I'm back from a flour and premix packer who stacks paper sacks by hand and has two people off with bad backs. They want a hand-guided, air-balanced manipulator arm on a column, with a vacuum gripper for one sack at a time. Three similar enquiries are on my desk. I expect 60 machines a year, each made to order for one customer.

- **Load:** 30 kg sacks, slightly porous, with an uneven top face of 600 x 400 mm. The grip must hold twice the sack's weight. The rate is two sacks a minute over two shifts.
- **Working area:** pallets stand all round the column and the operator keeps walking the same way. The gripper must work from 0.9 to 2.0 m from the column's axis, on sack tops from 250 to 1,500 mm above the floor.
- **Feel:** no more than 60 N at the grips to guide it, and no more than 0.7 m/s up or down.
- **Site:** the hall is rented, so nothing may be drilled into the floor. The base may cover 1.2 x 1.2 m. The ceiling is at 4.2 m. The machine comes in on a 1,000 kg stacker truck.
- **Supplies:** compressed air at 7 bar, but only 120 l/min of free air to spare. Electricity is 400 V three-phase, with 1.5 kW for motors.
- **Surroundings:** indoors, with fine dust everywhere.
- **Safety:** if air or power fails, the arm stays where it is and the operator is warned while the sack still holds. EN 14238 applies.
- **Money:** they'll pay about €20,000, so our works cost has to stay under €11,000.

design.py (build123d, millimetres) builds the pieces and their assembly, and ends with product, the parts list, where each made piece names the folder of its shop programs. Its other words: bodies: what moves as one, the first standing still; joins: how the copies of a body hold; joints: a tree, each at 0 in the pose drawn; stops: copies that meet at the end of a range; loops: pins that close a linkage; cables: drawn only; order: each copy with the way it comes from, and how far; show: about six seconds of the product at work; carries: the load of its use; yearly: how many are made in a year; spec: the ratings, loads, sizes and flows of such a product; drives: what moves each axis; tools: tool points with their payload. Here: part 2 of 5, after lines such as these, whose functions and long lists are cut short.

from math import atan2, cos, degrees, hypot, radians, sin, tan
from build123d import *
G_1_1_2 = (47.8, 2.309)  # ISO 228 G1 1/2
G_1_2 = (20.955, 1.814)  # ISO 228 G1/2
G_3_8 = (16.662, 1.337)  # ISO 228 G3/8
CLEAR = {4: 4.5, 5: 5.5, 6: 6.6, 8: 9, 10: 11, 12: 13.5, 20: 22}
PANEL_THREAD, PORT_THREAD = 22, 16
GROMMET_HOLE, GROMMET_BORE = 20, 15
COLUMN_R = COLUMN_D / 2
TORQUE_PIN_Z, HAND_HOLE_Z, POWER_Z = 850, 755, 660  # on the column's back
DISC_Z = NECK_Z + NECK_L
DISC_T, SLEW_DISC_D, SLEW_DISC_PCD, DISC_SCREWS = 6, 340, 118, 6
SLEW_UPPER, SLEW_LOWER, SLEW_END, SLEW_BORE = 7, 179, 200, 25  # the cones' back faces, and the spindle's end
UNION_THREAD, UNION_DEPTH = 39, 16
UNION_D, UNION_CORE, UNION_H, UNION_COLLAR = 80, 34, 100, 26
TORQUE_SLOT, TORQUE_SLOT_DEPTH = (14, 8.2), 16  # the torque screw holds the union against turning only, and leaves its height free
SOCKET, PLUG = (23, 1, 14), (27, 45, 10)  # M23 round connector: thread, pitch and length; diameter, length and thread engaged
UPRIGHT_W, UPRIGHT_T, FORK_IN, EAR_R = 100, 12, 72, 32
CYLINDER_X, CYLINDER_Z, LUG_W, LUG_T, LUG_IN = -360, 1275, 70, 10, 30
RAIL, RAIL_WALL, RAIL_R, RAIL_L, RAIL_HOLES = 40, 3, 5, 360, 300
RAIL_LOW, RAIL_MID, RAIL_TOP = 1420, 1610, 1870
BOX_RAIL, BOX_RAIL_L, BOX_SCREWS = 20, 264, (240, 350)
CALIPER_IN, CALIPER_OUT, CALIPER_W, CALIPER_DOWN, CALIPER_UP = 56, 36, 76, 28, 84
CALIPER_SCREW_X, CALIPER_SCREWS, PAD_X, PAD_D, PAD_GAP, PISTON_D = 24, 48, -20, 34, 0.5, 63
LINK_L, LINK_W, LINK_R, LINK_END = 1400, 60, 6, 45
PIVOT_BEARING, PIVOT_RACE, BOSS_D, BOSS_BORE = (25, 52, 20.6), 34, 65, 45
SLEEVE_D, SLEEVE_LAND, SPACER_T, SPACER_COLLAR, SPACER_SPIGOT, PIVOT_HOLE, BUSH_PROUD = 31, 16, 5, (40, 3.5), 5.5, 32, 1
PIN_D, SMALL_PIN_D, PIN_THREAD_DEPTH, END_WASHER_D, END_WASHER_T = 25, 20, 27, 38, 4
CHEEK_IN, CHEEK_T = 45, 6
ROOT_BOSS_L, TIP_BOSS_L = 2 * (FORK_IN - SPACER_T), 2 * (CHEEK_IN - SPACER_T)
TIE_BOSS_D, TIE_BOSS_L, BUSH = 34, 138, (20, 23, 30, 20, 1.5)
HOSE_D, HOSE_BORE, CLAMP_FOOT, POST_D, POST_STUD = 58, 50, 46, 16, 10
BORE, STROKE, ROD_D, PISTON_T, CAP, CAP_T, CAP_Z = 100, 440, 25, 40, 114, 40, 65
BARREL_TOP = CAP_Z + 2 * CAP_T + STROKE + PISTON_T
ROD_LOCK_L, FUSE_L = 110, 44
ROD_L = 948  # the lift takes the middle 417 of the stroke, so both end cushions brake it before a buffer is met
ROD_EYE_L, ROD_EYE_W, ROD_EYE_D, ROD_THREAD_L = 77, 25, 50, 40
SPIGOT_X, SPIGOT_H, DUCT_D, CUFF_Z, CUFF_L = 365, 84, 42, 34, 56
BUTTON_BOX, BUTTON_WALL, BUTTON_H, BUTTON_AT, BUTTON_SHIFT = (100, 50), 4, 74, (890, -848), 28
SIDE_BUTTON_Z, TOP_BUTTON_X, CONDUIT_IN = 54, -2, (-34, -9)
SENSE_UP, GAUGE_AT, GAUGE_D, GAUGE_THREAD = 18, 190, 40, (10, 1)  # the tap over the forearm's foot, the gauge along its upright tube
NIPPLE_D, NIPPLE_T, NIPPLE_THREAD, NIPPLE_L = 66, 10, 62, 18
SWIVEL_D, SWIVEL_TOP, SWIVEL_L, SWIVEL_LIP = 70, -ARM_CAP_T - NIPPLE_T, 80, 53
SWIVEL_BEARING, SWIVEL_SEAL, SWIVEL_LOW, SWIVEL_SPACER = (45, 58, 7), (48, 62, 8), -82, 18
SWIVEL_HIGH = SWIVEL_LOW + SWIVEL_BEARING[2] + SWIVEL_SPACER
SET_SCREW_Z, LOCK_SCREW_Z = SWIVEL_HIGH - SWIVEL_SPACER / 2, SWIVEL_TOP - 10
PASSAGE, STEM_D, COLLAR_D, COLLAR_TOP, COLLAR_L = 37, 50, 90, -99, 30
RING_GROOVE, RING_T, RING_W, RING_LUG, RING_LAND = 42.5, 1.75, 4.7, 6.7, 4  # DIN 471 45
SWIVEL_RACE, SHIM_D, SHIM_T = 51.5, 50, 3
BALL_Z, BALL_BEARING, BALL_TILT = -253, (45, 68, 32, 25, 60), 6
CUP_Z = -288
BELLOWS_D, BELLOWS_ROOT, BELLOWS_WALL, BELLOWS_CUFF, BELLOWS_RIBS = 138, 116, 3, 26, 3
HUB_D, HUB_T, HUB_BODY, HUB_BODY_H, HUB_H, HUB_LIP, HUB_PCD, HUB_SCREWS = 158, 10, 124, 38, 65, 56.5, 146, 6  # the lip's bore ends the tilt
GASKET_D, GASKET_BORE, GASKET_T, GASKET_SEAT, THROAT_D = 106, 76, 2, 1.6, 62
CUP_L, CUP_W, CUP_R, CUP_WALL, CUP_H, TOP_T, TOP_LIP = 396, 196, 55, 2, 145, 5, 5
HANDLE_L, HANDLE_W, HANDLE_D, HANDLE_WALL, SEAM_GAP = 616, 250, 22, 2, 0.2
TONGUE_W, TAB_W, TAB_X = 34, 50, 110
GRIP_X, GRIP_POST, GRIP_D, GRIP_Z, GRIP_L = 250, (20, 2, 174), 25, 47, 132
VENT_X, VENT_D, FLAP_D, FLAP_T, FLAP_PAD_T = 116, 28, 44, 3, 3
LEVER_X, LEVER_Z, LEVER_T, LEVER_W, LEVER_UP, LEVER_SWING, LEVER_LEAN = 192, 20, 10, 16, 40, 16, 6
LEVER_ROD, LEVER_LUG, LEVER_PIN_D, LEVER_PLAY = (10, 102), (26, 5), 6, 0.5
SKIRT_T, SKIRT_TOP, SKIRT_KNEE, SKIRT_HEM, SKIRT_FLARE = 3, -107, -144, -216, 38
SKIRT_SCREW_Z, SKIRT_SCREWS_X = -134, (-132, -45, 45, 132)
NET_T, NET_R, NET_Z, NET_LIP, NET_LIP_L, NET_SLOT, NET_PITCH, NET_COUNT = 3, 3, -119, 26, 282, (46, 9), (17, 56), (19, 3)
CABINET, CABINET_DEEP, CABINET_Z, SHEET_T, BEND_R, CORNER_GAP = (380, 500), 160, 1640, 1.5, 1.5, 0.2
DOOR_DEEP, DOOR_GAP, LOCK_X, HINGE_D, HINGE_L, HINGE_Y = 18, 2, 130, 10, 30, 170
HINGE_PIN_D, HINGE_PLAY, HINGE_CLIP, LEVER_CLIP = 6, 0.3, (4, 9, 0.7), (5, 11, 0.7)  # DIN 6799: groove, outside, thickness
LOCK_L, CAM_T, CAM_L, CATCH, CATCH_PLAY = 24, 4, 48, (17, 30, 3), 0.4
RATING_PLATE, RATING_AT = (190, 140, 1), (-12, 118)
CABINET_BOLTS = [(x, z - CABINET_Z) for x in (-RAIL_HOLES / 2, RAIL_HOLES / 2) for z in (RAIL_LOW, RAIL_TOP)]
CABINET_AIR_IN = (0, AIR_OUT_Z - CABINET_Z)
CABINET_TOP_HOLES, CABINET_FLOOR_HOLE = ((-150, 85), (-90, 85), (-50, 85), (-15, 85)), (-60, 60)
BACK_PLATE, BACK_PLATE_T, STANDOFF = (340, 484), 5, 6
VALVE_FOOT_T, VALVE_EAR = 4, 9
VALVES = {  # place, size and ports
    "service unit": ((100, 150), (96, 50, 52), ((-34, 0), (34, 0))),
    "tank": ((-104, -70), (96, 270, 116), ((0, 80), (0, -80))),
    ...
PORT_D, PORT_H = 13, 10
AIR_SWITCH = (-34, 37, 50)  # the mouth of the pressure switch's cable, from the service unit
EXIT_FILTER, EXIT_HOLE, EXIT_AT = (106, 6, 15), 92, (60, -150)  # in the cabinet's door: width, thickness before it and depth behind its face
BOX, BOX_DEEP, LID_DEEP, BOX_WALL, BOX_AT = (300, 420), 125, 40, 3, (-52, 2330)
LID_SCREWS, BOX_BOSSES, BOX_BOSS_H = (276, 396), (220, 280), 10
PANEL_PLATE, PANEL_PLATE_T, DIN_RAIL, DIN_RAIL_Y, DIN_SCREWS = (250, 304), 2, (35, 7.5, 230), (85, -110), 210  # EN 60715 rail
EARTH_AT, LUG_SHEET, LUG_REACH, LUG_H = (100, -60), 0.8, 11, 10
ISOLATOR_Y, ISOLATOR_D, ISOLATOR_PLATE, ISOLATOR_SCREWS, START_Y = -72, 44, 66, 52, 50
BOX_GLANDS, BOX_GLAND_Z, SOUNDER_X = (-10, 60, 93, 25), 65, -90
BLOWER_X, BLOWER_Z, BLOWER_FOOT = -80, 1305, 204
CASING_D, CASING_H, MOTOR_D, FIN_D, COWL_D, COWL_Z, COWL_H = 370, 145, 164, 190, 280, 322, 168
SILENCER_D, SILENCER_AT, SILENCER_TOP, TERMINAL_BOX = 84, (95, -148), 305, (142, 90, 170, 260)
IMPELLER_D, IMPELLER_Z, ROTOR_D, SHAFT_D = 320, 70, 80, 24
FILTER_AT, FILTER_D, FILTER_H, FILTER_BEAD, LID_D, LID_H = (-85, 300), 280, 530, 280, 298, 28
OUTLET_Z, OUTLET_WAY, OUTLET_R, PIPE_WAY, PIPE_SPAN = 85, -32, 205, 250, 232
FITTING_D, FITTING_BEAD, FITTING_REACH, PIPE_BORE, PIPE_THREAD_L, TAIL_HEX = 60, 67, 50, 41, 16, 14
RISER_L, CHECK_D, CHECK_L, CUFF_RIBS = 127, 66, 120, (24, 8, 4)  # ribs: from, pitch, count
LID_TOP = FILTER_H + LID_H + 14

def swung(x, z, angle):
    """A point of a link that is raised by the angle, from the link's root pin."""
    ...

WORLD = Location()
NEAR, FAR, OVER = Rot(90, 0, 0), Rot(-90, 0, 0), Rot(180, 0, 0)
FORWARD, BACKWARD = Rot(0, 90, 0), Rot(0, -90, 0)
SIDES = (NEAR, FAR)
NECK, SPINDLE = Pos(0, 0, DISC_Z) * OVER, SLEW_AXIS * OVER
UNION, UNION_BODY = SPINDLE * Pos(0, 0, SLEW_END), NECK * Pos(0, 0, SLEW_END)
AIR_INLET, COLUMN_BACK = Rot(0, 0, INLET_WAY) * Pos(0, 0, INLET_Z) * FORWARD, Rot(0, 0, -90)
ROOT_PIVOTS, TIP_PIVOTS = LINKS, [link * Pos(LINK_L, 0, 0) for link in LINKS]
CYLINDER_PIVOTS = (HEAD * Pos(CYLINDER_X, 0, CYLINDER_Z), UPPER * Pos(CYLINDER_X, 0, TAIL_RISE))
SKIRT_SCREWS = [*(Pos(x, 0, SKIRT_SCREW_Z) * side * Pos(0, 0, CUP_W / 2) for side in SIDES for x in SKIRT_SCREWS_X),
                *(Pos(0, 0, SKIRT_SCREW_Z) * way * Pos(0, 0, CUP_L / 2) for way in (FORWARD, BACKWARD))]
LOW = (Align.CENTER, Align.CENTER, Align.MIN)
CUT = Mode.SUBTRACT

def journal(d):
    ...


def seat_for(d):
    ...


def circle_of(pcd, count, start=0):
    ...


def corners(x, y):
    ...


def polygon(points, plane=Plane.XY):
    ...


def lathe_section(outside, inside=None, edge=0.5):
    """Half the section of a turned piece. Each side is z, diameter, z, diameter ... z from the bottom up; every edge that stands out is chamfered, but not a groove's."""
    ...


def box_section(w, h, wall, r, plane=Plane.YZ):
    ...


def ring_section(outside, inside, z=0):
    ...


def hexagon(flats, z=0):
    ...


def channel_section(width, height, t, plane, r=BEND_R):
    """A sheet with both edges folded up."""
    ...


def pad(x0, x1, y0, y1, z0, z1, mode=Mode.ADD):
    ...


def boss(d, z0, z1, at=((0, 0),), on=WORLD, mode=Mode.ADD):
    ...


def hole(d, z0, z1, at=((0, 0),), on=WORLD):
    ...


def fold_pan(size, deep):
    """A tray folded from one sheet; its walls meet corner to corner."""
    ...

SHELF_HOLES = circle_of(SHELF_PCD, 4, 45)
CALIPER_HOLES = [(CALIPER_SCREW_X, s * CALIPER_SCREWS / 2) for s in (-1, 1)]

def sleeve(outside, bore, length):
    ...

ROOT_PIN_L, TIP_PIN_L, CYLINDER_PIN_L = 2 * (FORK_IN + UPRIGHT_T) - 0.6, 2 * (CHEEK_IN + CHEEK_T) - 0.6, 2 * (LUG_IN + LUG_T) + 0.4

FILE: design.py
def make_button_box():
    with BuildPart() as part:
        extrude(box_section(*BUTTON_BOX, BUTTON_WALL, BUTTON_WALL + 2, Plane.XY), BUTTON_H)
        hole(PANEL_THREAD + 0.5, 0, BUTTON_BOX[1], on=Pos(BUTTON_SHIFT, 0, SIDE_BUTTON_Z) * FAR)
    return part.part


def make_button_top():
    with BuildPart() as part:
        with BuildSketch():
            RectangleRounded(*BUTTON_BOX, BUTTON_WALL + 2)
        extrude(amount=BUTTON_WALL)
        hole(PANEL_THREAD + 0.5, 0, BUTTON_WALL, [(TOP_BUTTON_X, 0)])
        hole(GROMMET_HOLE, 0, BUTTON_WALL, [CONDUIT_IN])
    return part.part


# ---- Swivel
SWIVEL_THREAD_FOOT = SWIVEL_TOP - NIPPLE_L - 2
SHIM_Z = SWIVEL_HIGH + SWIVEL_BEARING[2]
UPPER_RING_Z, LOWER_RING_Z = SHIM_Z + SHIM_T, BALL_Z - BALL_BEARING[2] / 2 - RING_T


def make_swivel_housing():
    """The thread's relief runs down to the upper bearing: the retaining ring needs 59.1 to be spread in."""
    foot = SWIVEL_TOP - SWIVEL_L
    with BuildPart() as part:
        revolve(lathe_section((foot, SWIVEL_D, SWIVEL_TOP), (foot, SWIVEL_SEAL[1], foot + SWIVEL_SEAL[2] + 1, SWIVEL_LIP, SWIVEL_LOW, seat_for(SWIVEL_BEARING[1]),
                                                            SHIM_Z + 0.5, NIPPLE_THREAD + 0.6, SWIVEL_THREAD_FOOT, NIPPLE_THREAD, SWIVEL_TOP)), Axis.Z)
        hole(6, 0, SWIVEL_D, on=Pos(0, 0, SET_SCREW_Z) * FORWARD)
        hole(4, 0, SWIVEL_D, on=Pos(0, 0, LOCK_SCREW_Z) * BACKWARD)  # locks the thread that the load hangs on
    return part.part


def make_swivel_spacer():
    return sleeve(SWIVEL_BEARING[1] - 0.2, SWIVEL_LIP, SWIVEL_SPACER)


def make_swivel_shim():
    """Bears on the inner ring alone, and keeps the retaining ring's lugs off the outer one."""
    return sleeve(SHIM_D, SWIVEL_BEARING[0] + 0.1, SHIM_T)


def make_swivel_spindle():
    d, foot, top = SWIVEL_BEARING[0], LOWER_RING_Z - RING_LAND, UPPER_RING_Z + RING_T + RING_LAND
    with BuildPart() as part:
        revolve(lathe_section((foot, d, LOWER_RING_Z - 0.1, RING_GROOVE, LOWER_RING_Z + RING_T, d, BALL_Z + BALL_BEARING[2] / 2, STEM_D, COLLAR_TOP - COLLAR_L, COLLAR_D, COLLAR_TOP,
                               SWIVEL_SEAL[0], SWIVEL_LOW, journal(d), UPPER_RING_Z, RING_GROOVE, UPPER_RING_Z + RING_T + 0.1, d, top), (foot, PASSAGE, top)), Axis.Z)
    return part.part


# ---- Suction head
HUB_HOLES = circle_of(HUB_PCD, HUB_SCREWS, 30)
HANDLE_Z = -TOP_T - HANDLE_D / 2


def make_tool_flange():
    seat = BALL_Z - CUP_Z + BALL_BEARING[3] / 2
    with BuildPart() as part:
        revolve(lathe_section((0, HUB_D, HUB_T, HUB_BODY, HUB_BODY_H, COLLAR_D, HUB_H), (0, GASKET_D + 0.4, GASKET_SEAT, seat_for(BALL_BEARING[1]), seat, HUB_LIP, HUB_H), 0.8), Axis.Z)
        hole(CLEAR[5], 0, HUB_T, HUB_HOLES)
    return part.part


BALL_SPACER_L = BALL_Z - CUP_Z - BALL_BEARING[3] / 2 - 0.2


def make_ball_spacer():
    """Backs the ball joint when the cup is pressed onto a sack"""
    return sleeve(BALL_BEARING[1] - 0.3, THROAT_D, BALL_SPACER_L)


def make_flange_gasket():
    with BuildPart() as part:
        extrude(ring_section(GASKET_D, GASKET_BORE), GASKET_T)
    return part.part


def make_cup_top():
    with BuildPart() as part:
        with BuildSketch():
            RectangleRounded(CUP_L + 2 * TOP_LIP, CUP_W + 2 * TOP_LIP, CUP_R + TOP_LIP)
            RectangleRounded(HANDLE_L + 6, TONGUE_W, 4)
            with Locations((-TAB_X, 0), (TAB_X, 0)):
                RectangleRounded(TAB_W, HANDLE_W + 6, 4)
            Circle(THROAT_D / 2, mode=CUT)
        extrude(amount=TOP_T)
        hole(VENT_D, 0, TOP_T, [(-VENT_X, 0), (VENT_X, 0)])
        hole(5, 0, TOP_T, HUB_HOLES)
    return part.part


def make_cup_wall():
    """One strip, rolled at the corners and welded shut in the middle of the back."""
    with BuildPart() as part:
        extrude(box_section(CUP_L, CUP_W, CUP_WALL, CUP_R, Plane.XY), CUP_H)
        pad(-SEAM_GAP / 2, SEAM_GAP / 2, 0, CUP_W, 0, CUP_H, CUT)
        for place in SKIRT_SCREWS:
            hole(CLEAR[5], -2 * CUP_WALL, 1, on=Pos(0, 0, CUP_H + TOP_T) * place)
    return part.part


def make_handle_half():
    r, x = HANDLE_W / 2, (HANDLE_L - HANDLE_W) / 2
    with BuildPart() as part:
        with BuildLine() as path:
            Line((0, -r), (x, -r))
            ThreePointArc((x, -r), (x + r, 0), (x, r))
            Line((x, r), (0, r))
        with BuildSketch(Plane((0, -r, 0), z_dir=(1, 0, 0))):
            Circle(HANDLE_D / 2)
            Circle(HANDLE_D / 2 - HANDLE_WALL, mode=CUT)
        sweep(path=path.line)
    return part.part


def make_grip_post():
    d, wall, length = GRIP_POST
    with BuildPart() as part:
        extrude(ring_section(d, d - 2 * wall), length)
    return part.part


def make_lever_lug():
    with BuildPart() as part:
        with BuildSketch():
            Rectangle(LEVER_LUG[0], LEVER_Z, align=(Align.CENTER, Align.MAX))
            Circle(LEVER_LUG[0] / 2)
        extrude(amount=LEVER_LUG[1])
        hole(LEVER_PIN_D + 0.3, 0, LEVER_LUG[1])
    return part.part


FLAP_TOP = FLAP_PAD_T + FLAP_T - LEVER_Z


def make_lever():
    """Pulled toward the grip, it lifts its flap until the heel meets the cup."""
    half, flap = LEVER_W / 2, VENT_X - LEVER_X
    heel = swung(18, -LEVER_Z, LEVER_SWING)
    with BuildPart() as part:
        extrude(polygon([(flap - 12, FLAP_TOP), (flap + 12, FLAP_TOP), (flap + 20, -half), (-half, -half), (0, -12), heel, (heel[0], heel[1] + 6), (half + 2, half), (half, LEVER_UP),
                         (-half, LEVER_UP), (-half, half + 4), (-half - 8, half - 2), (flap - 4, 0), (flap - 12, -half)]), LEVER_T, dir=(0, 0, 1))
        hole(LEVER_PIN_D + 0.1, 0, LEVER_T)
    return part.part


def make_lever_rod():
    d, length = LEVER_ROD
    with BuildPart() as part:
        boss(d, -d, length)
        split(bisect_by=Plane((0, 0, 0), z_dir=(tan(radians(LEVER_LEAN)), 0, 1)))
    return part.part


def make_flap():
    with BuildPart() as part:
        boss(FLAP_D, 0, FLAP_T)
    return part.part


def make_flap_pad():
    with BuildPart() as part:
        boss(FLAP_D - 2, 0, FLAP_PAD_T)
    return part.part


def cup_outline(grow, z):
    with BuildSketch(Plane.XY.offset(z)) as sketch:
        RectangleRounded(CUP_L + 2 * grow, CUP_W + 2 * grow, CUP_R + grow)
    return sketch.sketch


def skirt_body(wall):
    """Collar and flare as one solid: the skirt's outside, or with no wall the room in it."""
    knee = SKIRT_KNEE + wall * tan(radians(SKIRT_FLARE / 2))
    collar, hem = cup_outline(wall, knee), cup_outline(wall + (knee - SKIRT_HEM) * tan(radians(SKIRT_FLARE)), SKIRT_HEM)
    with BuildPart() as part:
        loft([hem, collar], ruled=True)
        extrude(collar, SKIRT_TOP - knee)
    return part.part


def make_skirt():
    outside, inside = skirt_body(SKIRT_T), skirt_body(0)
    with BuildPart() as part:
        add(outside)
        add(inside, mode=CUT)
        for place in SKIRT_SCREWS:
            hole(CLEAR[5], -1, 2 * SKIRT_T, on=place)
    return part.part


NET_W = CUP_W - 2 * CUP_WALL
NET_FLAT = NET_W / 2 - NET_R - NET_T


def net_floor():
    with BuildSketch() as sketch:
        RectangleRounded(CUP_L - 2 * CUP_WALL - 4, 2 * NET_FLAT, CUP_R - 4)
        with GridLocations(*NET_PITCH, *NET_COUNT):
            SlotOverall(*NET_SLOT, rotation=90, mode=CUT)
    return sketch.sketch


def make_net():
    floor = net_floor()
    with BuildPart() as part:
        extrude(channel_section(NET_W, NET_LIP, NET_T, Plane.YZ, NET_R), NET_LIP_L / 2, both=True)
        pad(-CUP_L, CUP_L, -NET_FLAT, NET_FLAT, 0, NET_T, CUT)
        extrude(floor, NET_T)
        hole(CLEAR[5], -CUP_W, CUP_W, [(x, NET_Z - SKIRT_SCREW_Z) for x in SKIRT_SCREWS_X], NEAR)
    return part.part


# ---- Cabinet and pump panel
VALVE_SCREWS = [(x + s * (size[0] / 2 + VALVE_EAR), y) for (x, y), size, _ in VALVES.values() for s in (-1, 1)]
DIN_HOLES = [(s * DIN_SCREWS / 2, y) for y in DIN_RAIL_Y for s in (-1, 1)]


def make_cabinet():
    with BuildPart() as part:
        fold_pan(CABINET, CABINET_DEEP)
        hole(CLEAR[8], 0, SHEET_T, CABINET_BOLTS)
        hole(GROMMET_HOLE, 0, SHEET_T, [CABINET_AIR_IN])
        hole(GROMMET_HOLE, 0, CABINET[1], [(x, -z) for x, z in CABINET_TOP_HOLES], FAR)
        hole(GROMMET_HOLE, 0, CABINET[1], [CABINET_FLOOR_HOLE], NEAR)
    return part.part


def make_door():
    with BuildPart() as part:
        fold_pan(CABINET, DOOR_DEEP)
        hole(PANEL_THREAD + 0.4, 0, SHEET_T, [(LOCK_X, 0)])
        x, y = EXIT_AT[0], -EXIT_AT[1]  # the door is drawn from behind
        pad(x - EXIT_HOLE / 2, x + EXIT_HOLE / 2, y - EXIT_HOLE / 2, y + EXIT_HOLE / 2, -1, SHEET_T + 1, CUT)
    return part.part


def make_rating_plate():
    with BuildPart() as part:
        with BuildSketch():
            RectangleRounded(*RATING_PLATE[:2], 8)
        extrude(amount=RATING_PLATE[2])
    return part.part


def make_door_catch():
    with BuildPart() as part:
        Box(*CATCH, align=(Align.MAX, Align.CENTER, Align.MIN))
    return part.part


def make_back_plate():
    with BuildPart() as part:
        with BuildSketch():
            RectangleRounded(*BACK_PLATE, 6)
        extrude(amount=BACK_PLATE_T)
        hole(CLEAR[8], 0, BACK_PLATE_T, CABINET_BOLTS)
        hole(GROMMET_HOLE + 10, 0, BACK_PLATE_T, [CABINET_AIR_IN])
        hole(4, 0, BACK_PLATE_T, VALVE_SCREWS)
    return part.part


def make_panel_plate():
    with BuildPart() as part:
        with BuildSketch():
            RectangleRounded(*PANEL_PLATE, 6)
        extrude(amount=PANEL_PLATE_T)
        hole(CLEAR[4], 0, PANEL_PLATE_T, corners(*BOX_BOSSES))
        hole(CLEAR[4], 0, PANEL_PLATE_T, DIN_HOLES)
        hole(CLEAR[5], 0, PANEL_PLATE_T, [EARTH_AT])
    return part.part


# ---- Standard parts
def make_hex_bolt(d, length):
    flats, head = {8: (13, 5.3), 10: (16, 6.4), 12: (18, 7.5), 20: (30, 12.5)}[d]
    with BuildPart() as part:
        extrude(hexagon(flats), head)
        boss(d, -length, 0)
    return part.part


def make_cap_screw(d, length):
    head, key = {4: (7, 3), 5: (8.5, 4), 6: (10, 5), 8: (13, 6), 10: (16, 8)}[d]
    with BuildPart() as part:
        boss(head, 0, d)
        boss(d, -length, 0)
        extrude(hexagon(key, d), -0.55 * d, mode=CUT)
    return part.part


def make_button_screw(d, length):
    head, high, key = {4: (7.6, 2.2, 2.5), 5: (9.5, 2.75, 3), 6: (10.5, 3.3, 4), 10: (17.5, 5.5, 6)}[d]
    with BuildPart() as part:
        revolve(polygon([(0, -length), (d / 2, -length), (d / 2, 0), (head / 2, 0), (head / 2, 0.15 * high), (0.45 * head, 0.4 * high), (0.2 * head + 0.2, high), (0, high)], Plane.XZ), Axis.Z)
        extrude(hexagon(key, high), -0.6 * high, mode=CUT)
    return part.part


def make_set_screw(d, length):
    with BuildPart() as part:
        boss(d, -length, 0)
        extrude(hexagon(d / 2), -0.4 * length, mode=CUT)
    return part.part


def make_nut(d, flats, high):
    with BuildPart() as part:
        extrude(hexagon(flats), high)
        hole(d, 0, high)
    return part.part


def make_nylon_nut(d, flats, high, collar):
    with BuildPart() as part:
        extrude(hexagon(flats), high)
        boss(0.9 * flats, high, high + collar)
        hole(d, 0, high + collar)
    return part.part


def make_ring(bore, outside, high):
    with BuildPart() as part:
        extrude(ring_section(outside, bore), high)
    return part.part


def make_ball_bearing_ring(size, inner, part_d):
    """Balls, cage and seals are left out"""
    bore, outside, width = size
    with BuildPart() as part:
        revolve(lathe_section((0, part_d if inner else outside, width), (0, bore if inner else part_d + 0.04, width), 0.4), Axis.Z)
    return part.part


def taper_race(size, share):
    """The radii of a raceway at the bearing's two faces; the rollers' large end is at z = 0."""
    bore, outside, width = size
    middle = (bore + (outside - bore) * share) / 2
    return middle + 0.1 * width, middle - 0.1 * width


def make_taper_cone(size):
    """Rollers and cage are one band"""
    bore, _, width = size
    (wide, narrow), (cup_wide, cup_narrow) = taper_race(size, 0.3), taper_race(size, 0.72)
    band = [(cup_wide + (cup_narrow - cup_wide) * share - 0.03, share * width) for share in (0.15, 0.85)]
    with BuildPart() as part:
        revolve(polygon([(bore / 2 + 1, 0), (wide, 0), (wide, 0.1 * width), *band, (narrow, 0.9 * width), (narrow, width), (bore / 2 + 1, width), (bore / 2, width - 1), (bore / 2, 1)], Plane.XZ), Axis.Z)
    return part.part


def make_taper_cup(size):
    _, outside, width = size
    wide, narrow = taper_race(size, 0.72)
    with BuildPart() as part:
        revolve(polygon([(wide - 0.04 * width, 0.2 * width), (outside / 2, 0.2 * width), (outside / 2, width - 1), (outside / 2 - 1, width), (narrow, width)], Plane.XZ), Axis.Z)
    return part.part


def make_shaft_seal(bore, outside, width):
    a, b = bore / 2, outside / 2
    with BuildPart() as part:
        revolve(polygon([(a + 1, 0), (b - 0.5, 0), (b, 0.5), (b, width), (b - 1.5, width), (b - 1.5, 2), (a + 2.5, 2), (a + 2.5, width - 1), (a, width - 2)], Plane.XZ), Axis.Z)
    return part.part


def make_lock_nut(d, outside, high, _):
    with BuildPart() as part:
        revolve(lathe_section((0, outside, high), (0, d, high), 1), Axis.Z)
        with PolarLocations(outside / 2, 4):
            Box(7, 7, high, align=LOW, mode=CUT)
    return part.part


def make_retaining_ring():
    r = RING_GROOVE / 2
    lugs = [((r + RING_LUG / 2) * cos(radians(12)), s * (r + RING_LUG / 2) * sin(radians(12))) for s in (-1, 1)]
    with BuildPart() as part:
        with BuildSketch():
            with Locations((-RING_W / 4, 0)):
                Circle(r + 0.75 * RING_W)
            with Locations(*lugs):
                Circle(RING_LUG / 2)
            Circle(r, mode=CUT)
        extrude(amount=RING_T)
        pad(0, RING_GROOVE, -1.5, 1.5, 0, RING_T, CUT)
        hole(2.5, 0, RING_T, lugs)
    return part.part


def make_ball_inner():
    bore, _, width, _, sphere = BALL_BEARING
    with BuildPart() as part:
        Sphere(sphere / 2)
        Box(sphere, sphere, width, mode=Mode.INTERSECT)
        revolve(lathe_section((-width / 2, sphere + 4, width / 2), (-width / 2, bore, width / 2)), Axis.Z, mode=Mode.INTERSECT)
    return part.part


def make_ball_outer():
    _, outside, _, width, sphere = BALL_BEARING
    with BuildPart() as part:
        revolve(lathe_section((-width / 2, outside, width / 2)), Axis.Z)
        Sphere(sphere / 2 + 0.08, mode=CUT)
    return part.part


def make_flanged_bush():
    bore, outside, flange, length, thick = BUSH
    with BuildPart() as part:
        revolve(lathe_section((-length, outside, 0, flange, thick), (-length, bore, thick), 0.3), Axis.Z)
    return part.part


def make_buffer(d, high, stud, thread):
    with BuildPart() as part:
        boss(d, 0, high)
        fillet(part.edges().sort_by(Axis.Z)[-1], d / 10)
        boss(thread, -stud, 0)
    return part.part


def make_tube_plug(high, wall):
    with BuildPart() as part:
        with BuildSketch():
            RectangleRounded(high, LINK_W, LINK_R)
        extrude(amount=3)
        extrude(box_section(high - 2 * wall, LINK_W - 2 * wall, 1.5, LINK_R - wall, Plane.XY), -11)
    return part.part


def make_grommet(wall):
    with BuildPart() as part:
        revolve(lathe_section((-wall - 2, GROMMET_HOLE + 1.6, -wall, GROMMET_HOLE, 0, GROMMET_HOLE + 5, 2), (-wall - 2, GROMMET_BORE, 2)), Axis.Z)
    return part.part


def make_gland():
    with BuildPart() as part:
        boss(PORT_THREAD, -8, 0)
        extrude(hexagon(19), 3.5)
        boss(15.2, 3.5, 5.5)
        revolve(lathe_section((5.5, 21.2, 25), edge=2), Axis.Z)
        hole(10.4, -8, 25)
    return part.part


def make_mains_inlet():
    with BuildPart() as part:
        boss(PANEL_THREAD, -10, 0)
        extrude(hexagon(27), 7)
        revolve(lathe_section((7, 26, 40), edge=1), Axis.Z)
        hole(20, 20, 40)
    return part.part


def make_air_inlet():
    """From the column's axis: its stem passes the wall and screws into the union, and its coupling plug hangs down."""
    start, knee = UNION_D / 2 - 11, COLUMN_R + 22
    leg = Pos(0, 0, knee) * FORWARD
    with BuildPart() as part:
        boss(G_3_8[0], start, COLUMN_R + 2)
        extrude(hexagon(19, COLUMN_R + 2), 8)
        boss(20, COLUMN_R + 10, knee + 11)
        boss(17, 0, 34, on=leg)
        boss(12, 34, 56, on=leg)
        hole(10, start, knee + 5)
        hole(7.8, 0, 56, on=leg)
    return part.part


def make_mains_plug():
    d, length, engaged = PLUG
    with BuildPart() as part:
        revolve(lathe_section((-engaged, d, 8, d - 4, length - engaged - 8, 16, length - engaged), edge=1), Axis.Z)
        hole(SOCKET[0], -engaged, 0)
    return part.part


def make_hose_cuff():
    start, step, count = CUFF_RIBS
    grooves = [v for k in range(count) for v in (start + k * step, HOSE_D - 4, start + k * step + 3, HOSE_D)]
    with BuildPart() as part:
        revolve(lathe_section((0, HOSE_D, *grooves, CUFF_L), (0, HOSE_BORE, CUFF_L)), Axis.Z)
    return part.part


def make_grease_nipple():
    with BuildPart() as part:
        boss(8, -5, 0)
        extrude(hexagon(11), 5)
        revolve(lathe_section((5, 5, 9, 6.5, 14), edge=1), Axis.Z)
    return part.part


def make_clevis_pin():
    reach = LEVER_T + 2 * (LEVER_PLAY + LEVER_LUG[1])
    with BuildPart() as part:
        revolve(lathe_section((-reach - 3, LEVER_PIN_D, -reach - 1, 5, -reach - 0.25, LEVER_PIN_D, 0, 10, 2), edge=0.3), Axis.Z)
    return part.part


def make_e_clip(groove, outside, t):
    with BuildPart() as part:
        extrude(ring_section(outside, groove), t)
        pad(0, outside, -0.4 * groove, 0.4 * groove, 0, t, CUT)
    return part.part


def make_earth_lug():
    with BuildPart() as part:
        boss(10, 0, LUG_SHEET)
        pad(0, LUG_REACH + 2.5, -2.5, 2.5, 0, LUG_SHEET)
        boss(4.5, 0, LUG_H, [(LUG_REACH, 0)])
        hole(5.3, 0, LUG_SHEET)
    return part.part


def make_toothed_washer():
    with BuildPart() as part:
        extrude(ring_section(10, 5.3), LUG_SHEET)
        with PolarLocations(5, 8):
            Box(2.4, 1.2, LUG_SHEET, align=LOW, mode=CUT)
    return part.part


def make_grip():
    with BuildPart() as part:
        boss(GRIP_D, 0, GRIP_L)
        fillet(part.edges().sort_by(Axis.Z)[-1], 3)
        hole(0.97 * GRIP_POST[0], 0, GRIP_POST[2] - GRIP_Z)  # stretched over its post
    return part.part


# ---- Bought units
def make_union_stem():
    """It hangs from the spindle; its air tube and its cable leave upward through the bore."""
    with BuildPart() as part:
        boss(UNION_THREAD, -UNION_DEPTH, 0)
        boss(46, 0, UNION_COLLAR)
        pad(-30, 30, 20.5, 30, 4, UNION_COLLAR - 4, CUT)
        pad(-30, 30, -30, -20.5, 4, UNION_COLLAR - 4, CUT)
        boss(UNION_CORE, UNION_COLLAR, UNION_COLLAR + UNION_H - 12)
        hole(28, -UNION_DEPTH, 0)
    return part.part


UNION_END = UNION_COLLAR + 0.2 + UNION_H
UNION_AIR = UNION_BODY.inverse() * AIR_INLET


def make_union_rotor():
    """The union's outer part, which stands still in the column."""
    z = UNION_END - UNION_H
    with BuildPart() as part:
        revolve(lathe_section((z, UNION_D, UNION_END), edge=2), Axis.Z)
        hole(UNION_CORE + 0.2, z, UNION_END - 12)
        hole(G_3_8[0], UNION_D / 2 - 14, UNION_D, on=UNION_AIR)
        hole(10, 0, UNION_D, on=UNION_AIR)
        with BuildSketch(Plane(Pos(0, 0, DISC_Z - SLEW_END - TORQUE_PIN_Z) * NEAR).offset(UNION_D / 2)):
            SlotOverall(*TORQUE_SLOT, rotation=90)
        extrude(amount=-TORQUE_SLOT_DEPTH, mode=CUT)
        boss(SOCKET[0], UNION_END, UNION_END + SOCKET[2])
    return part.part


CALIPER_PORT = Pos(PAD_X, 0, 38) * FAR


def make_caliper():
    """Its springs, and the pins that it floats on, are left off"""
    with BuildPart() as part:
        with BuildSketch(Plane.XY.offset(-CALIPER_DOWN)):
            with Locations(((CALIPER_OUT - CALIPER_IN) / 2, 0)):
                RectangleRounded(CALIPER_IN + CALIPER_OUT, CALIPER_W, 12)
        extrude(amount=CALIPER_DOWN + CALIPER_UP)
        pad(-CALIPER_IN, 5, -CALIPER_W, CALIPER_W, -10, 12, CUT)
        boss(PAD_D, -10, -DISC_T / 2 - PAD_GAP, [(PAD_X, 0)])
        hole(20.2, 12, 40, [(PAD_X, 0)])
        hole(PISTON_D + 0.2, 36, 60, [(PAD_X, 0)])
        boss(PORT_D, CALIPER_W / 2, CALIPER_W / 2 + PORT_H, on=CALIPER_PORT)
        hole(4, 0, CALIPER_W, on=CALIPER_PORT)
        hole(8, CALIPER_UP - 20, CALIPER_UP, CALIPER_HOLES)
        hole(8, -CALIPER_DOWN, 20 - CALIPER_DOWN, CALIPER_HOLES)
    return part.part


def make_caliper_piston():
    with BuildPart() as part:
        boss(PAD_D, DISC_T / 2 + PAD_GAP, 11, [(PAD_X, 0)])
        boss(20, 11, 44, [(PAD_X, 0)])
        boss(PISTON_D, 44, 60, [(PAD_X, 0)])
    return part.part


ROD_LOCK_PORT = Pos(30, -CAP / 2 - 8, BARREL_TOP + 70) * NEAR


def make_cylinder_barrel():
    """With the rod lock on its head; jaws, springs and cushion spears are left off"""
    top = BARREL_TOP + ROD_LOCK_L
    with BuildPart() as part:
        boss(50, -LUG_IN + 0.4, LUG_IN - 0.4, on=NEAR)
        pad(-25, 25, -LUG_IN + 0.4, LUG_IN - 0.4, 0, CAP_Z - 16)
        for z, high in ((CAP_Z - 16, CAP_T + 16), (BARREL_TOP - CAP_T, CAP_T)):
            with BuildSketch(Plane.XY.offset(z)):
                RectangleRounded(CAP, CAP, 12)
            extrude(amount=high)
        boss(BORE + 7, CAP_Z, BARREL_TOP)
        boss(9, CAP_Z, BARREL_TOP, corners(89, 89))
        with BuildSketch(Plane.XY.offset(BARREL_TOP)):
            RectangleRounded(CAP - 4, CAP - 4, 12)
        extrude(amount=ROD_LOCK_L)
        boss(55, top, top + 25)
        boss(15, top, top + 6, corners(86, 86))
        boss(PORT_D, -10, 0, on=ROD_LOCK_PORT)
        hole(BORE, CAP_Z + CAP_T, BARREL_TOP - CAP_T)
        hole(ROD_D + 0.1, BARREL_TOP - CAP_T, top + 25)
        hole(SMALL_PIN_D, -LUG_IN, LUG_IN, on=NEAR)
        for z, way in ((BARREL_TOP - CAP_T / 2, 1), (CAP_Z + CAP_T / 2, -1)):
            boss(10, 0, CAP / 2 + 4, on=Pos(-28, 0, z) * NEAR)  # cushion screw
            hole(G_1_2[0], CAP / 2 - 16, CAP, on=Pos(0, 0, z) * NEAR)
            hole(12, CAP / 2 - 28, CAP, on=Pos(0, 0, z) * NEAR)
            hole(10, *sorted((z, z - way * CAP_T)), [(0, 22 - CAP / 2)])
    return part.part


ROD_TIP = 30 - ROD_EYE_L


def make_cylinder_rod():
    """From the middle of the rod eye."""
    with BuildPart() as part:
        revolve(lathe_section((-ROD_L, BORE - 0.1, 8 - ROD_L, BORE - 8, 16 - ROD_L, BORE - 0.1, PISTON_T - ROD_L, ROD_D, ROD_TIP - ROD_THREAD_L - 4, 20, ROD_TIP)), Axis.Z)
    return part.part


def make_rod_eye():
    with BuildPart() as part:
        boss(ROD_EYE_D, -9, 9, on=NEAR)
        boss(30, -ROD_EYE_W / 2, ROD_EYE_W / 2, on=NEAR)
        pad(-13, 13, -9, 9, -40, 0)
        revolve(lathe_section((-ROD_EYE_L, 32, -ROD_EYE_L + 12, 28, -30), edge=1), Axis.Z)
        hole(SMALL_PIN_D, -ROD_EYE_W, ROD_EYE_W, on=NEAR)
        hole(20, -ROD_EYE_L, ROD_TIP + 4)
    return part.part


def make_flow_fuse():
    with BuildPart() as part:
        boss(G_1_2[0], -12, 0)
        extrude(hexagon(27), FUSE_L)
        hole(12, -12, FUSE_L)
        hole(G_1_2[0], FUSE_L - 16, FUSE_L)
    return part.part


def make_blocking_valve():
    with BuildPart() as part:
        boss(G_1_2[0], -12, 0)
        extrude(hexagon(27), 8)
        revolve(lathe_section((8, 36, 56), edge=2), Axis.Z)
        boss(18, 0, 34, on=Pos(0, 0, 32) * FAR)
        boss(PORT_D, 56, 56 + PORT_H)
        hole(12, -12, 38)
        hole(10, 0, 34, on=Pos(0, 0, 32) * FAR)
    return part.part


def make_breather():
    with BuildPart() as part:
        boss(G_1_2[0], -12, 0)
        extrude(hexagon(24), 6)
        with Locations((0, 0, 6)):
            Cone(10, 7, 22, align=LOW)
        hole(11, -12, 22)
    return part.part


BLOWER_BOLTS = [(x, z - BLOWER_Z) for x in (-RAIL_HOLES / 2, RAIL_HOLES / 2) for z in (RAIL_LOW, RAIL_MID)]
SILENCERS = [(s * SILENCER_AT[0], SILENCER_AT[1]) for s in (1, -1)]

def make_blower():
    cowl_top, (box_x, box_w, box_low, box_high) = COWL_Z + COWL_H, TERMINAL_BOX
    with BuildPart() as part:
        boss(CASING_D, 0, CASING_H)
        fillet(part.edges().sort_by(Axis.Z)[0], 32)
        fillet(part.edges().sort_by(Axis.Z)[-1], 22)
        boss(CASING_D + 6, IMPELLER_Z - 14, IMPELLER_Z - 4)
        boss(20, IMPELLER_Z - 24, IMPELLER_Z + 6, circle_of(CASING_D - 4, 6))
        boss(MOTOR_D, CASING_H, COWL_Z + 50)
        with PolarLocations(MOTOR_D / 2, 24):
            with Locations((0, 0, CASING_H)):
                Box(FIN_D - MOTOR_D, 3, COWL_Z + 40 - CASING_H, align=LOW)
        revolve(polygon([(COWL_D / 2, COWL_Z), (COWL_D / 2, cowl_top - 4), (COWL_D / 2 - 4, cowl_top), (0, cowl_top), (0, cowl_top - 2), (COWL_D / 2 - 5, cowl_top - 2),
                         (COWL_D / 2 - 2, cowl_top - 5), (COWL_D / 2 - 2, COWL_Z)], Plane.XZ), Axis.Z)
        extrude(ring_section(COWL_D - 2, MOTOR_D + 14, COWL_Z), 2)
        with PolarLocations(70, 18):
            with Locations((0, 0, cowl_top)):
                Box(70, 8, 10, mode=CUT)
        pad(-box_x, -MOTOR_D / 2 + 10, -box_w / 2, box_w / 2, box_low, box_high)
        boss(22, 0, box_x + 20, on=Pos(0, 0, (box_low + box_high) / 2) * BACKWARD)
        boss(SILENCER_D, IMPELLER_Z + 10, SILENCER_TOP, SILENCERS)
        pad(-RAIL_HOLES / 2 - 16, RAIL_HOLES / 2 + 16, -BLOWER_FOOT, 5 - BLOWER_FOOT, BLOWER_BOLTS[0][1] - 20, BLOWER_BOLTS[1][1] + 15)
        for x, y in SILENCERS:
            pad(x - 20, x + 20, -BLOWER_FOOT, y, BLOWER_BOLTS[0][1], SILENCER_TOP - 20)
        hole(CLEAR[8], BLOWER_FOOT - 6, BLOWER_FOOT, BLOWER_BOLTS, NEAR)
        with Locations((0, 0, IMPELLER_Z)):
            Torus(IMPELLER_D / 2 - 24, 38, mode=CUT)
        hole(IMPELLER_D - 60, IMPELLER_Z - 12, IMPELLER_Z + 12)
        hole(SHAFT_D + 0.1, IMPELLER_Z, COWL_Z + 50)
        hole(ROTOR_D + 1, CASING_H + 30, COWL_Z + 10)
        hole(PIPE_BORE + 3, IMPELLER_Z + 14, SILENCER_TOP, SILENCERS)
        for x, y in SILENCERS:
            hole(36, IMPELLER_D / 2 - 24, hypot(x, y), on=Pos(0, 0, IMPELLER_Z + 33) * Rot(0, 0, degrees(atan2(y, x))) * FORWARD)
        hole(G_1_1_2[0], SILENCER_TOP - PIPE_THREAD_L - 4, SILENCER_TOP, SILENCERS)
    return part.part


def make_impeller():
    with BuildPart() as part:
        boss(IMPELLER_D - 84, IMPELLER_Z - 8, IMPELLER_Z + 8)
        boss(IMPELLER_D - 40, IMPELLER_Z - 3, IMPELLER_Z + 3)
        with PolarLocations(IMPELLER_D / 2 - 23, 30):
            with Locations((0, 0, IMPELLER_Z)):
                Box(46, 2.5, 44)
        boss(SHAFT_D, IMPELLER_Z, COWL_Z + 100)
        boss(ROTOR_D, CASING_H + 30.5, COWL_Z + 9.5)
        boss(140, COWL_Z + 66, COWL_Z + 69)
        with PolarLocations(40, 8):
            with Locations((0, 0, COWL_Z + 69)):
                Box(58, 2.5, 30, align=LOW)
    return part.part


def make_exhaust_silencer():
    with BuildPart() as part:
        revolve(lathe_section((-PIPE_THREAD_L, G_1_1_2[0], 0, 66, 140), (-PIPE_THREAD_L, PIPE_BORE, 140), 1), Axis.Z)
        for y in (-12, 0, 12):
            pad(-24, 24, y - 2, y + 2, 134, 138)
    return part.part


def make_filter_can():
    r = FILTER_D / 2
    with BuildPart() as part:
        revolve(polygon([(0, 0), (r + 3, 0), (r + 3, 8), (r, 12), (r, FILTER_BEAD - 14), (r + 6, FILTER_BEAD - 6), (r + 6, FILTER_BEAD + 6), (r, FILTER_BEAD + 14), (r, FILTER_H - 6), (r + 5, FILTER_H - 6), (r + 5, FILTER_H),
                         (r - 1.5, FILTER_H), (r - 1.5, 2), (0, 2)], Plane.XZ), Axis.Z)
        boss(18, 0, 20, SHELF_HOLES)
        hole(8, 0, 16, SHELF_HOLES)
        outlet = Pos(0, 0, OUTLET_Z) * Rot(0, 0, OUTLET_WAY) * FORWARD
        boss(G_1_1_2[0], r - 6, OUTLET_R - FITTING_REACH + PIPE_THREAD_L, on=outlet)
        hole(PIPE_BORE, r - 10, OUTLET_R, on=outlet)
    return part.part


def make_filter_cartridge():
    """Hangs by its gasket flange between can and lid"""
    with BuildPart() as part:
        with BuildSketch(Plane.XY.offset(150)):
            add(polygon([((105 - 18 * (k % 2)) * cos(radians(6 * k)), (105 - 18 * (k % 2)) * sin(radians(6 * k))) for k in range(60)]))
        extrude(amount=FILTER_H - 150)
        boss(FILTER_D + 8, FILTER_H, FILTER_H + 4)
        hole(160, 156, FILTER_H + 4)
    return part.part


def make_filter_lid():
    r, z = LID_D / 2, FILTER_H + 4
    with BuildPart() as part:
        revolve(polygon([(r, z - 18), (r, z + 8), (r - 14, z + LID_H - 10), (34, z + LID_H - 2), (34, LID_TOP), (G_1_1_2[0] / 2, LID_TOP), (G_1_1_2[0] / 2, z + LID_H - 10),
                         (r - 16, z + LID_H - 15), (r - 16, z), (r - 3, z), (r - 3, z - 18)], Plane.XZ), Axis.Z)
    return part.part


def make_filter_latch():
    r, z = LID_D / 2, FILTER_H + 4
    with BuildPart() as part:
        extrude(polygon([(FILTER_D / 2, z - 120), (r + 6, z - 110), (r + 12, z - 40), (r + 8, z + 14), (r - 6, z + 17), (r - 6, z + 12.4), (r, z + 8), (r, z - 24), (FILTER_D / 2, z - 24)], Plane.XZ), 20, both=True)
    return part.part


def fitting_socket(place):
    boss(FITTING_BEAD, FITTING_REACH - 10, FITTING_REACH, on=place)
    hole(G_1_1_2[0], FITTING_REACH - PIPE_THREAD_L - 3, FITTING_REACH, on=place)


def make_pipe_elbow():
    """Its sockets open toward +x and -z."""
    r = FITTING_D / 2 + 2
    with BuildPart() as part:
        with BuildSketch(Plane.XY.offset(-r)):
            Circle(FITTING_D / 2)
            Circle(PIPE_BORE / 2 + 1, mode=CUT)
        revolve(axis=Axis((r, 0, -r), (0, 1, 0)), revolution_arc=90)
        for way in (FORWARD, OVER):
            boss(FITTING_D, r, FITTING_REACH, on=way)
            fitting_socket(way)
    return part.part


def make_pipe_tee():
    with BuildPart() as part:
        boss(FITTING_D, -FITTING_REACH, FITTING_REACH)
        boss(FITTING_D - 2, 0, FITTING_REACH, on=BACKWARD)
        for way in (WORLD, OVER, BACKWARD):
            fitting_socket(way)
        hole(PIPE_BORE + 2, -FITTING_REACH, FITTING_REACH)
        hole(PIPE_BORE, 0, FITTING_REACH, on=BACKWARD)
    return part.part


CROSS_PIPE_L = PIPE_SPAN - 2 * (FITTING_REACH - PIPE_THREAD_L)


def make_pipe_nipple(length):
    with BuildPart() as part:
        revolve(lathe_section((0, G_1_1_2[0], PIPE_THREAD_L + 2, 48.3, length - PIPE_THREAD_L - 2, G_1_1_2[0], length), (0, PIPE_BORE, length)), Axis.Z)
    return part.part


def make_hose_tail():
    with BuildPart() as part:
        revolve(lathe_section((-PIPE_THREAD_L, G_1_1_2[0], 0, HOSE_BORE, TAIL_HEX + CUFF_L - 6), edge=1), Axis.Z)
        extrude(hexagon(55), TAIL_HEX)
        hole(PIPE_BORE, -PIPE_THREAD_L, TAIL_HEX + CUFF_L)
    return part.part


def make_non_return_valve():
    """Its flap is left off"""
    with BuildPart() as part:
        revolve(lathe_section((0, FITTING_D - 4, 22, CHECK_D, CHECK_L - 22, FITTING_D - 4, CHECK_L), (0, PIPE_BORE, CHECK_L), 2), Axis.Z)
        for z in (0, CHECK_L - PIPE_THREAD_L - 3):
            extrude(hexagon(57, z), PIPE_THREAD_L + 3)
            hole(G_1_1_2[0], z, z + PIPE_THREAD_L + 3)
    return part.part


SENSE_MOUTH = Pos(0, 0, 12) * FAR * Pos(0, 0, 18)


def make_sense_elbow():
    with BuildPart() as part:
        boss(5, -4, 0)
        extrude(hexagon(8), 5)
        boss(9, 5, 17)
        boss(8, -18, 0, on=SENSE_MOUTH)
        hole(2.5, -4, 13)
        hole(2.5, -18, 0, on=SENSE_MOUTH)
    return part.part


def make_vacuum_gauge():
    with BuildPart() as part:
        boss(GAUGE_THREAD[0], -8, 0)
        extrude(hexagon(12), 8)
        revolve(lathe_section((8, GAUGE_D, 32), edge=1.5), Axis.Z)
        hole(GAUGE_D - 5, 31, 32)
    return part.part


def make_relief_valve():
    with BuildPart() as part:
        revolve(lathe_section((-PIPE_THREAD_L, G_1_1_2[0], 0, 54, 86), edge=2), Axis.Z)
        extrude(hexagon(55), 18)
        hole(PIPE_BORE, -PIPE_THREAD_L, 22)
        hole(46, 26, 82)
        boss(8, 8, 84)
        with PolarLocations(25, 8):
            with Locations((0, 0, 68)):
                Box(10, 6, 20, mode=CUT)
    return part.part


def make_band_clamp(d):
    with BuildPart() as part:
        extrude(ring_section(d + 1.6, d), 12)
        pad(d / 2, d / 2 + 9, -10, 10, 0, 12)
        boss(8, 10, 18, on=Pos(d / 2 + 5, 0, 6) * FAR)
    return part.part


def make_pipe_clamp():
    """Round the hose, which runs along x; its boss points down."""
    r = HOSE_D / 2 + 1
    with BuildPart() as part:
        boss(2 * r + 6, -12, 12, on=FORWARD)
        pad(-12, 12, -4, 4, r, r + 18)
        boss(9, -8, 8, on=Pos(0, 0, r + 11) * NEAR)
        boss(POST_D, -CLAMP_FOOT, -r)
        hole(2 * r, -12, 12, on=FORWARD)
        hole(10, -CLAMP_FOOT, POST_STUD + 3 - CLAMP_FOOT)
    return part.part


def make_bellows():
    """From the top of the cup."""
    foot, top = HUB_H - BELLOWS_CUFF, COLLAR_TOP - CUP_Z - 2
    low, high = foot + BELLOWS_CUFF + 2, top - BELLOWS_CUFF - 6
    step = (high - low) / BELLOWS_RIBS
    folds = [(r / 2, low + step * (k + f)) for k in range(BELLOWS_RIBS) for r, f in ((BELLOWS_D, 0.35), (BELLOWS_D, 0.65), (BELLOWS_ROOT, 1))][:-1]
    outside = [(COLLAR_D / 2 + BELLOWS_WALL, foot), (COLLAR_D / 2 + BELLOWS_WALL, low), *folds, (COLLAR_D / 2 + BELLOWS_WALL, high + 4), (COLLAR_D / 2 + BELLOWS_WALL, top)]
    inside = [(r - BELLOWS_WALL - 2 * (1 < k < len(outside) - 2), z) for k, (r, z) in enumerate(outside)]
    inside[1], inside[-2] = (COLLAR_D / 2, low + 2), (COLLAR_D / 2, high + 1)
    with BuildPart() as part:
        revolve(polygon(outside + inside[::-1], Plane.XZ), Axis.Z)
    return part.part


def make_button_valve():
    with BuildPart() as part:
        revolve(lathe_section((-30, 18, -10, PANEL_THREAD, 0, 29, 22), edge=1), Axis.Z)
        hole(14, 12, 22)
    return part.part


def make_button_head():
    with BuildPart() as part:
        boss(14, 12, 26)
        boss(38, 26, 40)
        fillet(part.edges().sort_by(Axis.Z)[-1], 7)
    return part.part


def valve_block(name):
    """A valve's two screw ears and its push-in ports, without the body; all the ports face the door"""
    _, (w, h, deep), ports = VALVES[name]
    pad(-w / 2 - 2 * VALVE_EAR, w / 2 + 2 * VALVE_EAR, -10, 10, 0, VALVE_FOOT_T)
    hole(CLEAR[4], 0, VALVE_FOOT_T, [(s * (w / 2 + VALVE_EAR), 0) for s in (-1, 1)])
    boss(PORT_D, deep / 2, deep + PORT_H, ports)
    return w, h, deep


def make_service_unit():
    with BuildPart() as part:
        w, h, deep = valve_block("service unit")
        pad(-w / 2, w / 2, -h / 2, h / 2, 0, deep)
        boss(40, 0, 82, on=Pos(0, 0, deep / 2) * NEAR)
        boss(34, 0, 68, on=Pos(0, 0, deep / 2) * FAR)
        boss(40, deep, deep + 20)
        x, y, top = AIR_SWITCH
        pad(x - 12, x + 12, h / 2 - 1, y + 12, 12, top - 10)
        boss(10, top - 10, top, [(x, y)])
    return part.part


def make_air_tank():
    with BuildPart() as part:
        w, h, deep = VALVES["tank"][1]
        boss(w, -h / 2, h / 2, on=Pos(0, 0, deep - w / 2) * NEAR)
        fillet(part.edges().filter_by(GeomType.CIRCLE), 36)
        pad(-24, 24, -10, 10, 0, deep - w + 10)
        valve_block("tank")
        hole(w - 5, 36 - h / 2, h / 2 - 36, on=Pos(0, 0, deep - w / 2) * NEAR)
    return part.part


def make_plain_valve(name):
    with BuildPart() as part:
        w, h, deep = valve_block(name)
        pad(-w / 2, w / 2, -h / 2, h / 2, 0, deep)
    return part.part


def make_regulator():
    with BuildPart() as part:
        w, h, deep = valve_block("empty regulator")
        pad(-w / 2, w / 2, -h / 2, h / 2, 0, deep)
        boss(42, 0, h / 2 + 14, on=Pos(0, 0, deep / 2) * FAR)
        boss(28, 0, h / 2 + 38, on=Pos(0, 0, deep / 2) * FAR)
        boss(26, deep, deep + 14)
    return part.part


def make_set_valve(name):
    """A throttle, a threshold valve or a delay valve, with its locked setting screw between the ports."""
    with BuildPart() as part:
        w, h, deep = valve_block(name)
        pad(-w / 2, w / 2, -h / 2, h / 2, 0, deep)
        extrude(hexagon(10, deep), 4)
        boss(6, deep, deep + 9)
    return part.part


def make_solenoid_valve():
    """Its coil, with the plug for its cable, lies between the ports."""
    with BuildPart() as part:
        w, h, deep = valve_block("solenoid")
        pad(-w / 2, w / 2, -h / 2, h / 2, 0, deep)
        pad(-5, 21, -h / 2 - 4, h / 2 + 4, 0, deep + 6)
    return part.part


def make_diaphragm_valve():
    with BuildPart() as part:
        w, _, deep = valve_block("diaphragm")
        revolve(lathe_section((0, w - 8, 10, w, 20, w - 8, deep), edge=1), Axis.Z)
    return part.part


def make_hinge_pin():
    groove, _, t = HINGE_CLIP
    z = HINGE_L + HINGE_PLAY
    with BuildPart() as part:
        revolve(lathe_section((-HINGE_L, HINGE_D, 0, HINGE_PIN_D, z - 0.05, groove, z + t, HINGE_PIN_D, z + 3), edge=0.8), Axis.Z)
        pad(0, HINGE_D / 2, DOOR_GAP / 2 + 0.5, HINGE_D, 4 - HINGE_L, -2)
    return part.part


def make_hinge_socket():
    with BuildPart() as part:
        revolve(lathe_section((0, HINGE_D, HINGE_L), edge=1), Axis.Z)
        pad(0, HINGE_D / 2, -HINGE_D, -DOOR_GAP / 2 - 0.5, 2, HINGE_L - 4)
        hole(HINGE_PIN_D + 0.1, 0, HINGE_L)
    return part.part


def make_door_seal():
    """Squeezed, as with the door shut; its leg is glued inside the door's rim."""
    with BuildPart() as part:
        for edge, z0, z1 in ((SHEET_T + 0.1, DOOR_DEEP - 10, DOOR_DEEP), (0.5, DOOR_DEEP, DOOR_DEEP + DOOR_GAP)):
            with BuildSketch(Plane.XY.offset(z0)):
                Rectangle(*(v - 2 * edge for v in CABINET))
                Rectangle(*(v - 2 * SHEET_T - 8 for v in CABINET), mode=CUT)
            extrude(amount=z1 - z0)
    return part.part


def make_exhaust_filter():
    """Its mat is left off"""
    (size, thick, deep), body = EXIT_FILTER, EXIT_HOLE / 2 - 0.5
    with BuildPart() as part:
        pad(-size / 2, size / 2, -size / 2, size / 2, 0, thick)
        pad(-body, body, -body, body, -deep, 0)
        pad(4 - body, body - 4, 4 - body, body - 4, -deep, 2, CUT)
        for y in range(-36, 37, 12):
            pad(-40, 40, y - 3, y + 3, 2, thick, CUT)
    return part.part


def make_lock_housing():
    with BuildPart() as part:
        revolve(lathe_section((-LOCK_L, PANEL_THREAD, 0, 34, 8), (-LOCK_L, 12.2, 2, 20.4, 8), 1), Axis.Z)
    return part.part


def make_lock_knob():
    with BuildPart() as part:
        boss(12, -LOCK_L - 0.2, 2.1)
        boss(20, 2.1, 14)
        pad(-4, 4, -17, 17, 12, 26)
        hole(5, -LOCK_L - 0.2, 12 - LOCK_L)
    return part.part


def make_lock_cam():
    """Its square drive is left off"""
    with BuildPart() as part:
        with BuildSketch():
            with Locations((CAM_L / 2 - 5, 0)):
                SlotOverall(CAM_L + 10, 19)
        extrude(amount=CAM_T)
        hole(CLEAR[5], 0, CAM_T)
    return part.part


def make_panel_box():
    with BuildPart() as part:
        with BuildSketch():
            RectangleRounded(*BOX, 10)
        extrude(amount=BOX_DEEP)
        with BuildSketch(Plane.XY.offset(BOX_WALL)):
            RectangleRounded(*(v - 2 * BOX_WALL for v in BOX), 7)
        extrude(amount=BOX_DEEP, mode=CUT)
        boss(20, 0, BOX_DEEP, corners(*LID_SCREWS))
        hole(5, BOX_DEEP - 18, BOX_DEEP, corners(*LID_SCREWS))
        boss(12, 0, BOX_BOSS_H, corners(*BOX_BOSSES))
        hole(4, 1, BOX_BOSS_H, corners(*BOX_BOSSES))
        hole(CLEAR[6], 0, BOX_WALL, corners(*BOX_SCREWS))
        boss(26, BOX[1] / 2 - 8, BOX[1] / 2, [(x, BOX_GLAND_Z) for x in BOX_GLANDS], NEAR)
        hole(PORT_THREAD, 0, BOX[1], [(x, BOX_GLAND_Z) for x in BOX_GLANDS], NEAR)
        hole(PANEL_THREAD + 0.4, 0, BOX[1], [(SOUNDER_X, BOX_GLAND_Z)], NEAR)
    return part.part


def make_panel_lid():
    """From its outer face."""
    with BuildPart() as part:
        with BuildSketch():
            RectangleRounded(*BOX, 10)
        extrude(amount=-LID_DEEP)
        fillet(part.faces().sort_by(Axis.Z)[-1].edges(), 5)
        with BuildSketch(Plane.XY.offset(-BOX_WALL)):
            RectangleRounded(*(v - 2 * BOX_WALL for v in BOX), 7)
        extrude(amount=-LID_DEEP, mode=CUT)
        boss(20, -LID_DEEP, -BOX_WALL, corners(*LID_SCREWS))
        hole(CLEAR[5], -LID_DEEP, 0, corners(*LID_SCREWS))
        hole(11, 18 - LID_DEEP, 0, corners(*LID_SCREWS))
        hole(ISOLATOR_D + 1, -BOX_WALL, 0, [(0, ISOLATOR_Y)])
        hole(CLEAR[4], -BOX_WALL, 0, [(x, y + ISOLATOR_Y) for x, y in corners(ISOLATOR_SCREWS, ISOLATOR_SCREWS)])
        hole(PANEL_THREAD + 0.4, -BOX_WALL, 0, [(0, START_Y)])
    return part.part


def make_isolator():
    with BuildPart() as part:
        with BuildSketch():
            RectangleRounded(ISOLATOR_PLATE, ISOLATOR_PLATE, 5)
        extrude(amount=6)
        boss(ISOLATOR_D, -52, 0)
        hole(CLEAR[4], 0, 6, corners(ISOLATOR_SCREWS, ISOLATOR_SCREWS))
    return part.part


def make_isolator_knob():
    with BuildPart() as part:
        revolve(lathe_section((6, 52, 18), edge=2), Axis.Z)
        pad(-6, 6, -25, 25, 18, 34)
    return part.part


def make_start_button():
    with BuildPart() as part:
        revolve(lathe_section((-40, 20, -14, PANEL_THREAD, 0, 32, 8, 28, 24), edge=1.5), Axis.Z)
    return part.part


def make_sounder():
    with BuildPart() as part:
        revolve(lathe_section((-30, 20, -14, PANEL_THREAD, 0, 30, 8), edge=1), Axis.Z)
        hole(3, 5, 8, circle_of(14, 6))
    return part.part


def make_din_rail():
    w, h, length = DIN_RAIL
    with BuildPart() as part:
        half = [(w / 2 - 4, 0), (w / 2 - 4, h - 1), (w / 2, h - 1), (w / 2, h), (w / 2 - 5, h), (w / 2 - 5, 1)]
        extrude(polygon(half + [(-y, z) for y, z in half[::-1]], Plane.YZ), length / 2, both=True)
        hole(CLEAR[4], 0, 1, [(s * DIN_SCREWS / 2, 0) for s in (-1, 1)])
    return part.part


def make_rail_device(w, h, deep, poles, knob=0):
    rail, high, _ = DIN_RAIL
    with BuildPart() as part:
        pad(-w / 2, w / 2, -h / 2, h / 2, 3, 0.7 * deep)
        pad(-w / 2, w / 2, -h / 4, h / 4, 0.7 * deep, deep)
        if knob:
            boss(knob, deep, deep + 5)
            pad(-2, 2, -0.4 * knob, 0.4 * knob, deep, deep + 10)
        pad(-w, w, -rail / 2, rail / 2, high - 1, high, CUT)
        pad(-w, w, 0.6 - rail / 2, rail / 2 - 0.6, 0, high - 1, CUT)
        hole(5, 0.7 * deep - 5, deep, [((k + 0.5) * w / poles - w / 2, s * 0.38 * h) for k in range(poles) for s in (-1, 1)])
    return part.part


# ---- Placing
def copies(piece, places):
    return [place * piece for place in places]


def lifted(places, z):
    return [place * Pos(0, 0, z) for place in places]


def spots(frame, points, z=0, turn=WORLD):
    return [frame * Pos(x, y, z) * turn for x, y in points]


def both_sides(frames, out):
    """On the near and the far side of each frame, facing away from it."""
    return [frame * side * Pos(0, 0, out) for frame in frames for side in SIDES]


def plate_pair(frame, inner, t):
    return [frame * NEAR * Pos(0, 0, inner), frame * NEAR * Pos(0, 0, -inner - t)]


PIVOT_SEATS = both_sides(ROOT_PIVOTS, ROOT_BOSS_L / 2 - PIVOT_BEARING[2]) + both_sides(TIP_PIVOTS, TIP_BOSS_L / 2 - PIVOT_BEARING[2])
FORKS = [*((pivot, FORK_IN, UPRIGHT_T) for pivot in ROOT_PIVOTS), *((pivot, CHEEK_IN, CHEEK_T) for pivot in TIP_PIVOTS)]
BUSH_SEATS, SPACER_SEATS = ([pivot * side * Pos(0, 0, inner) for pivot, inner, _ in FORKS] for side in SIDES)
PIN_ENDS = [*(pivot * side * Pos(0, 0, inner + t + proud) for pivot, inner, t in FORKS for side, proud in ((NEAR, BUSH_PROUD), (FAR, 0))), *both_sides(CYLINDER_PIVOTS, CYLINDER_PIN_L / 2)]
SLEW_SEATS = (SPINDLE * Pos(0, 0, SLEW_UPPER), SPINDLE * Pos(0, 0, SLEW_LOWER) * OVER)
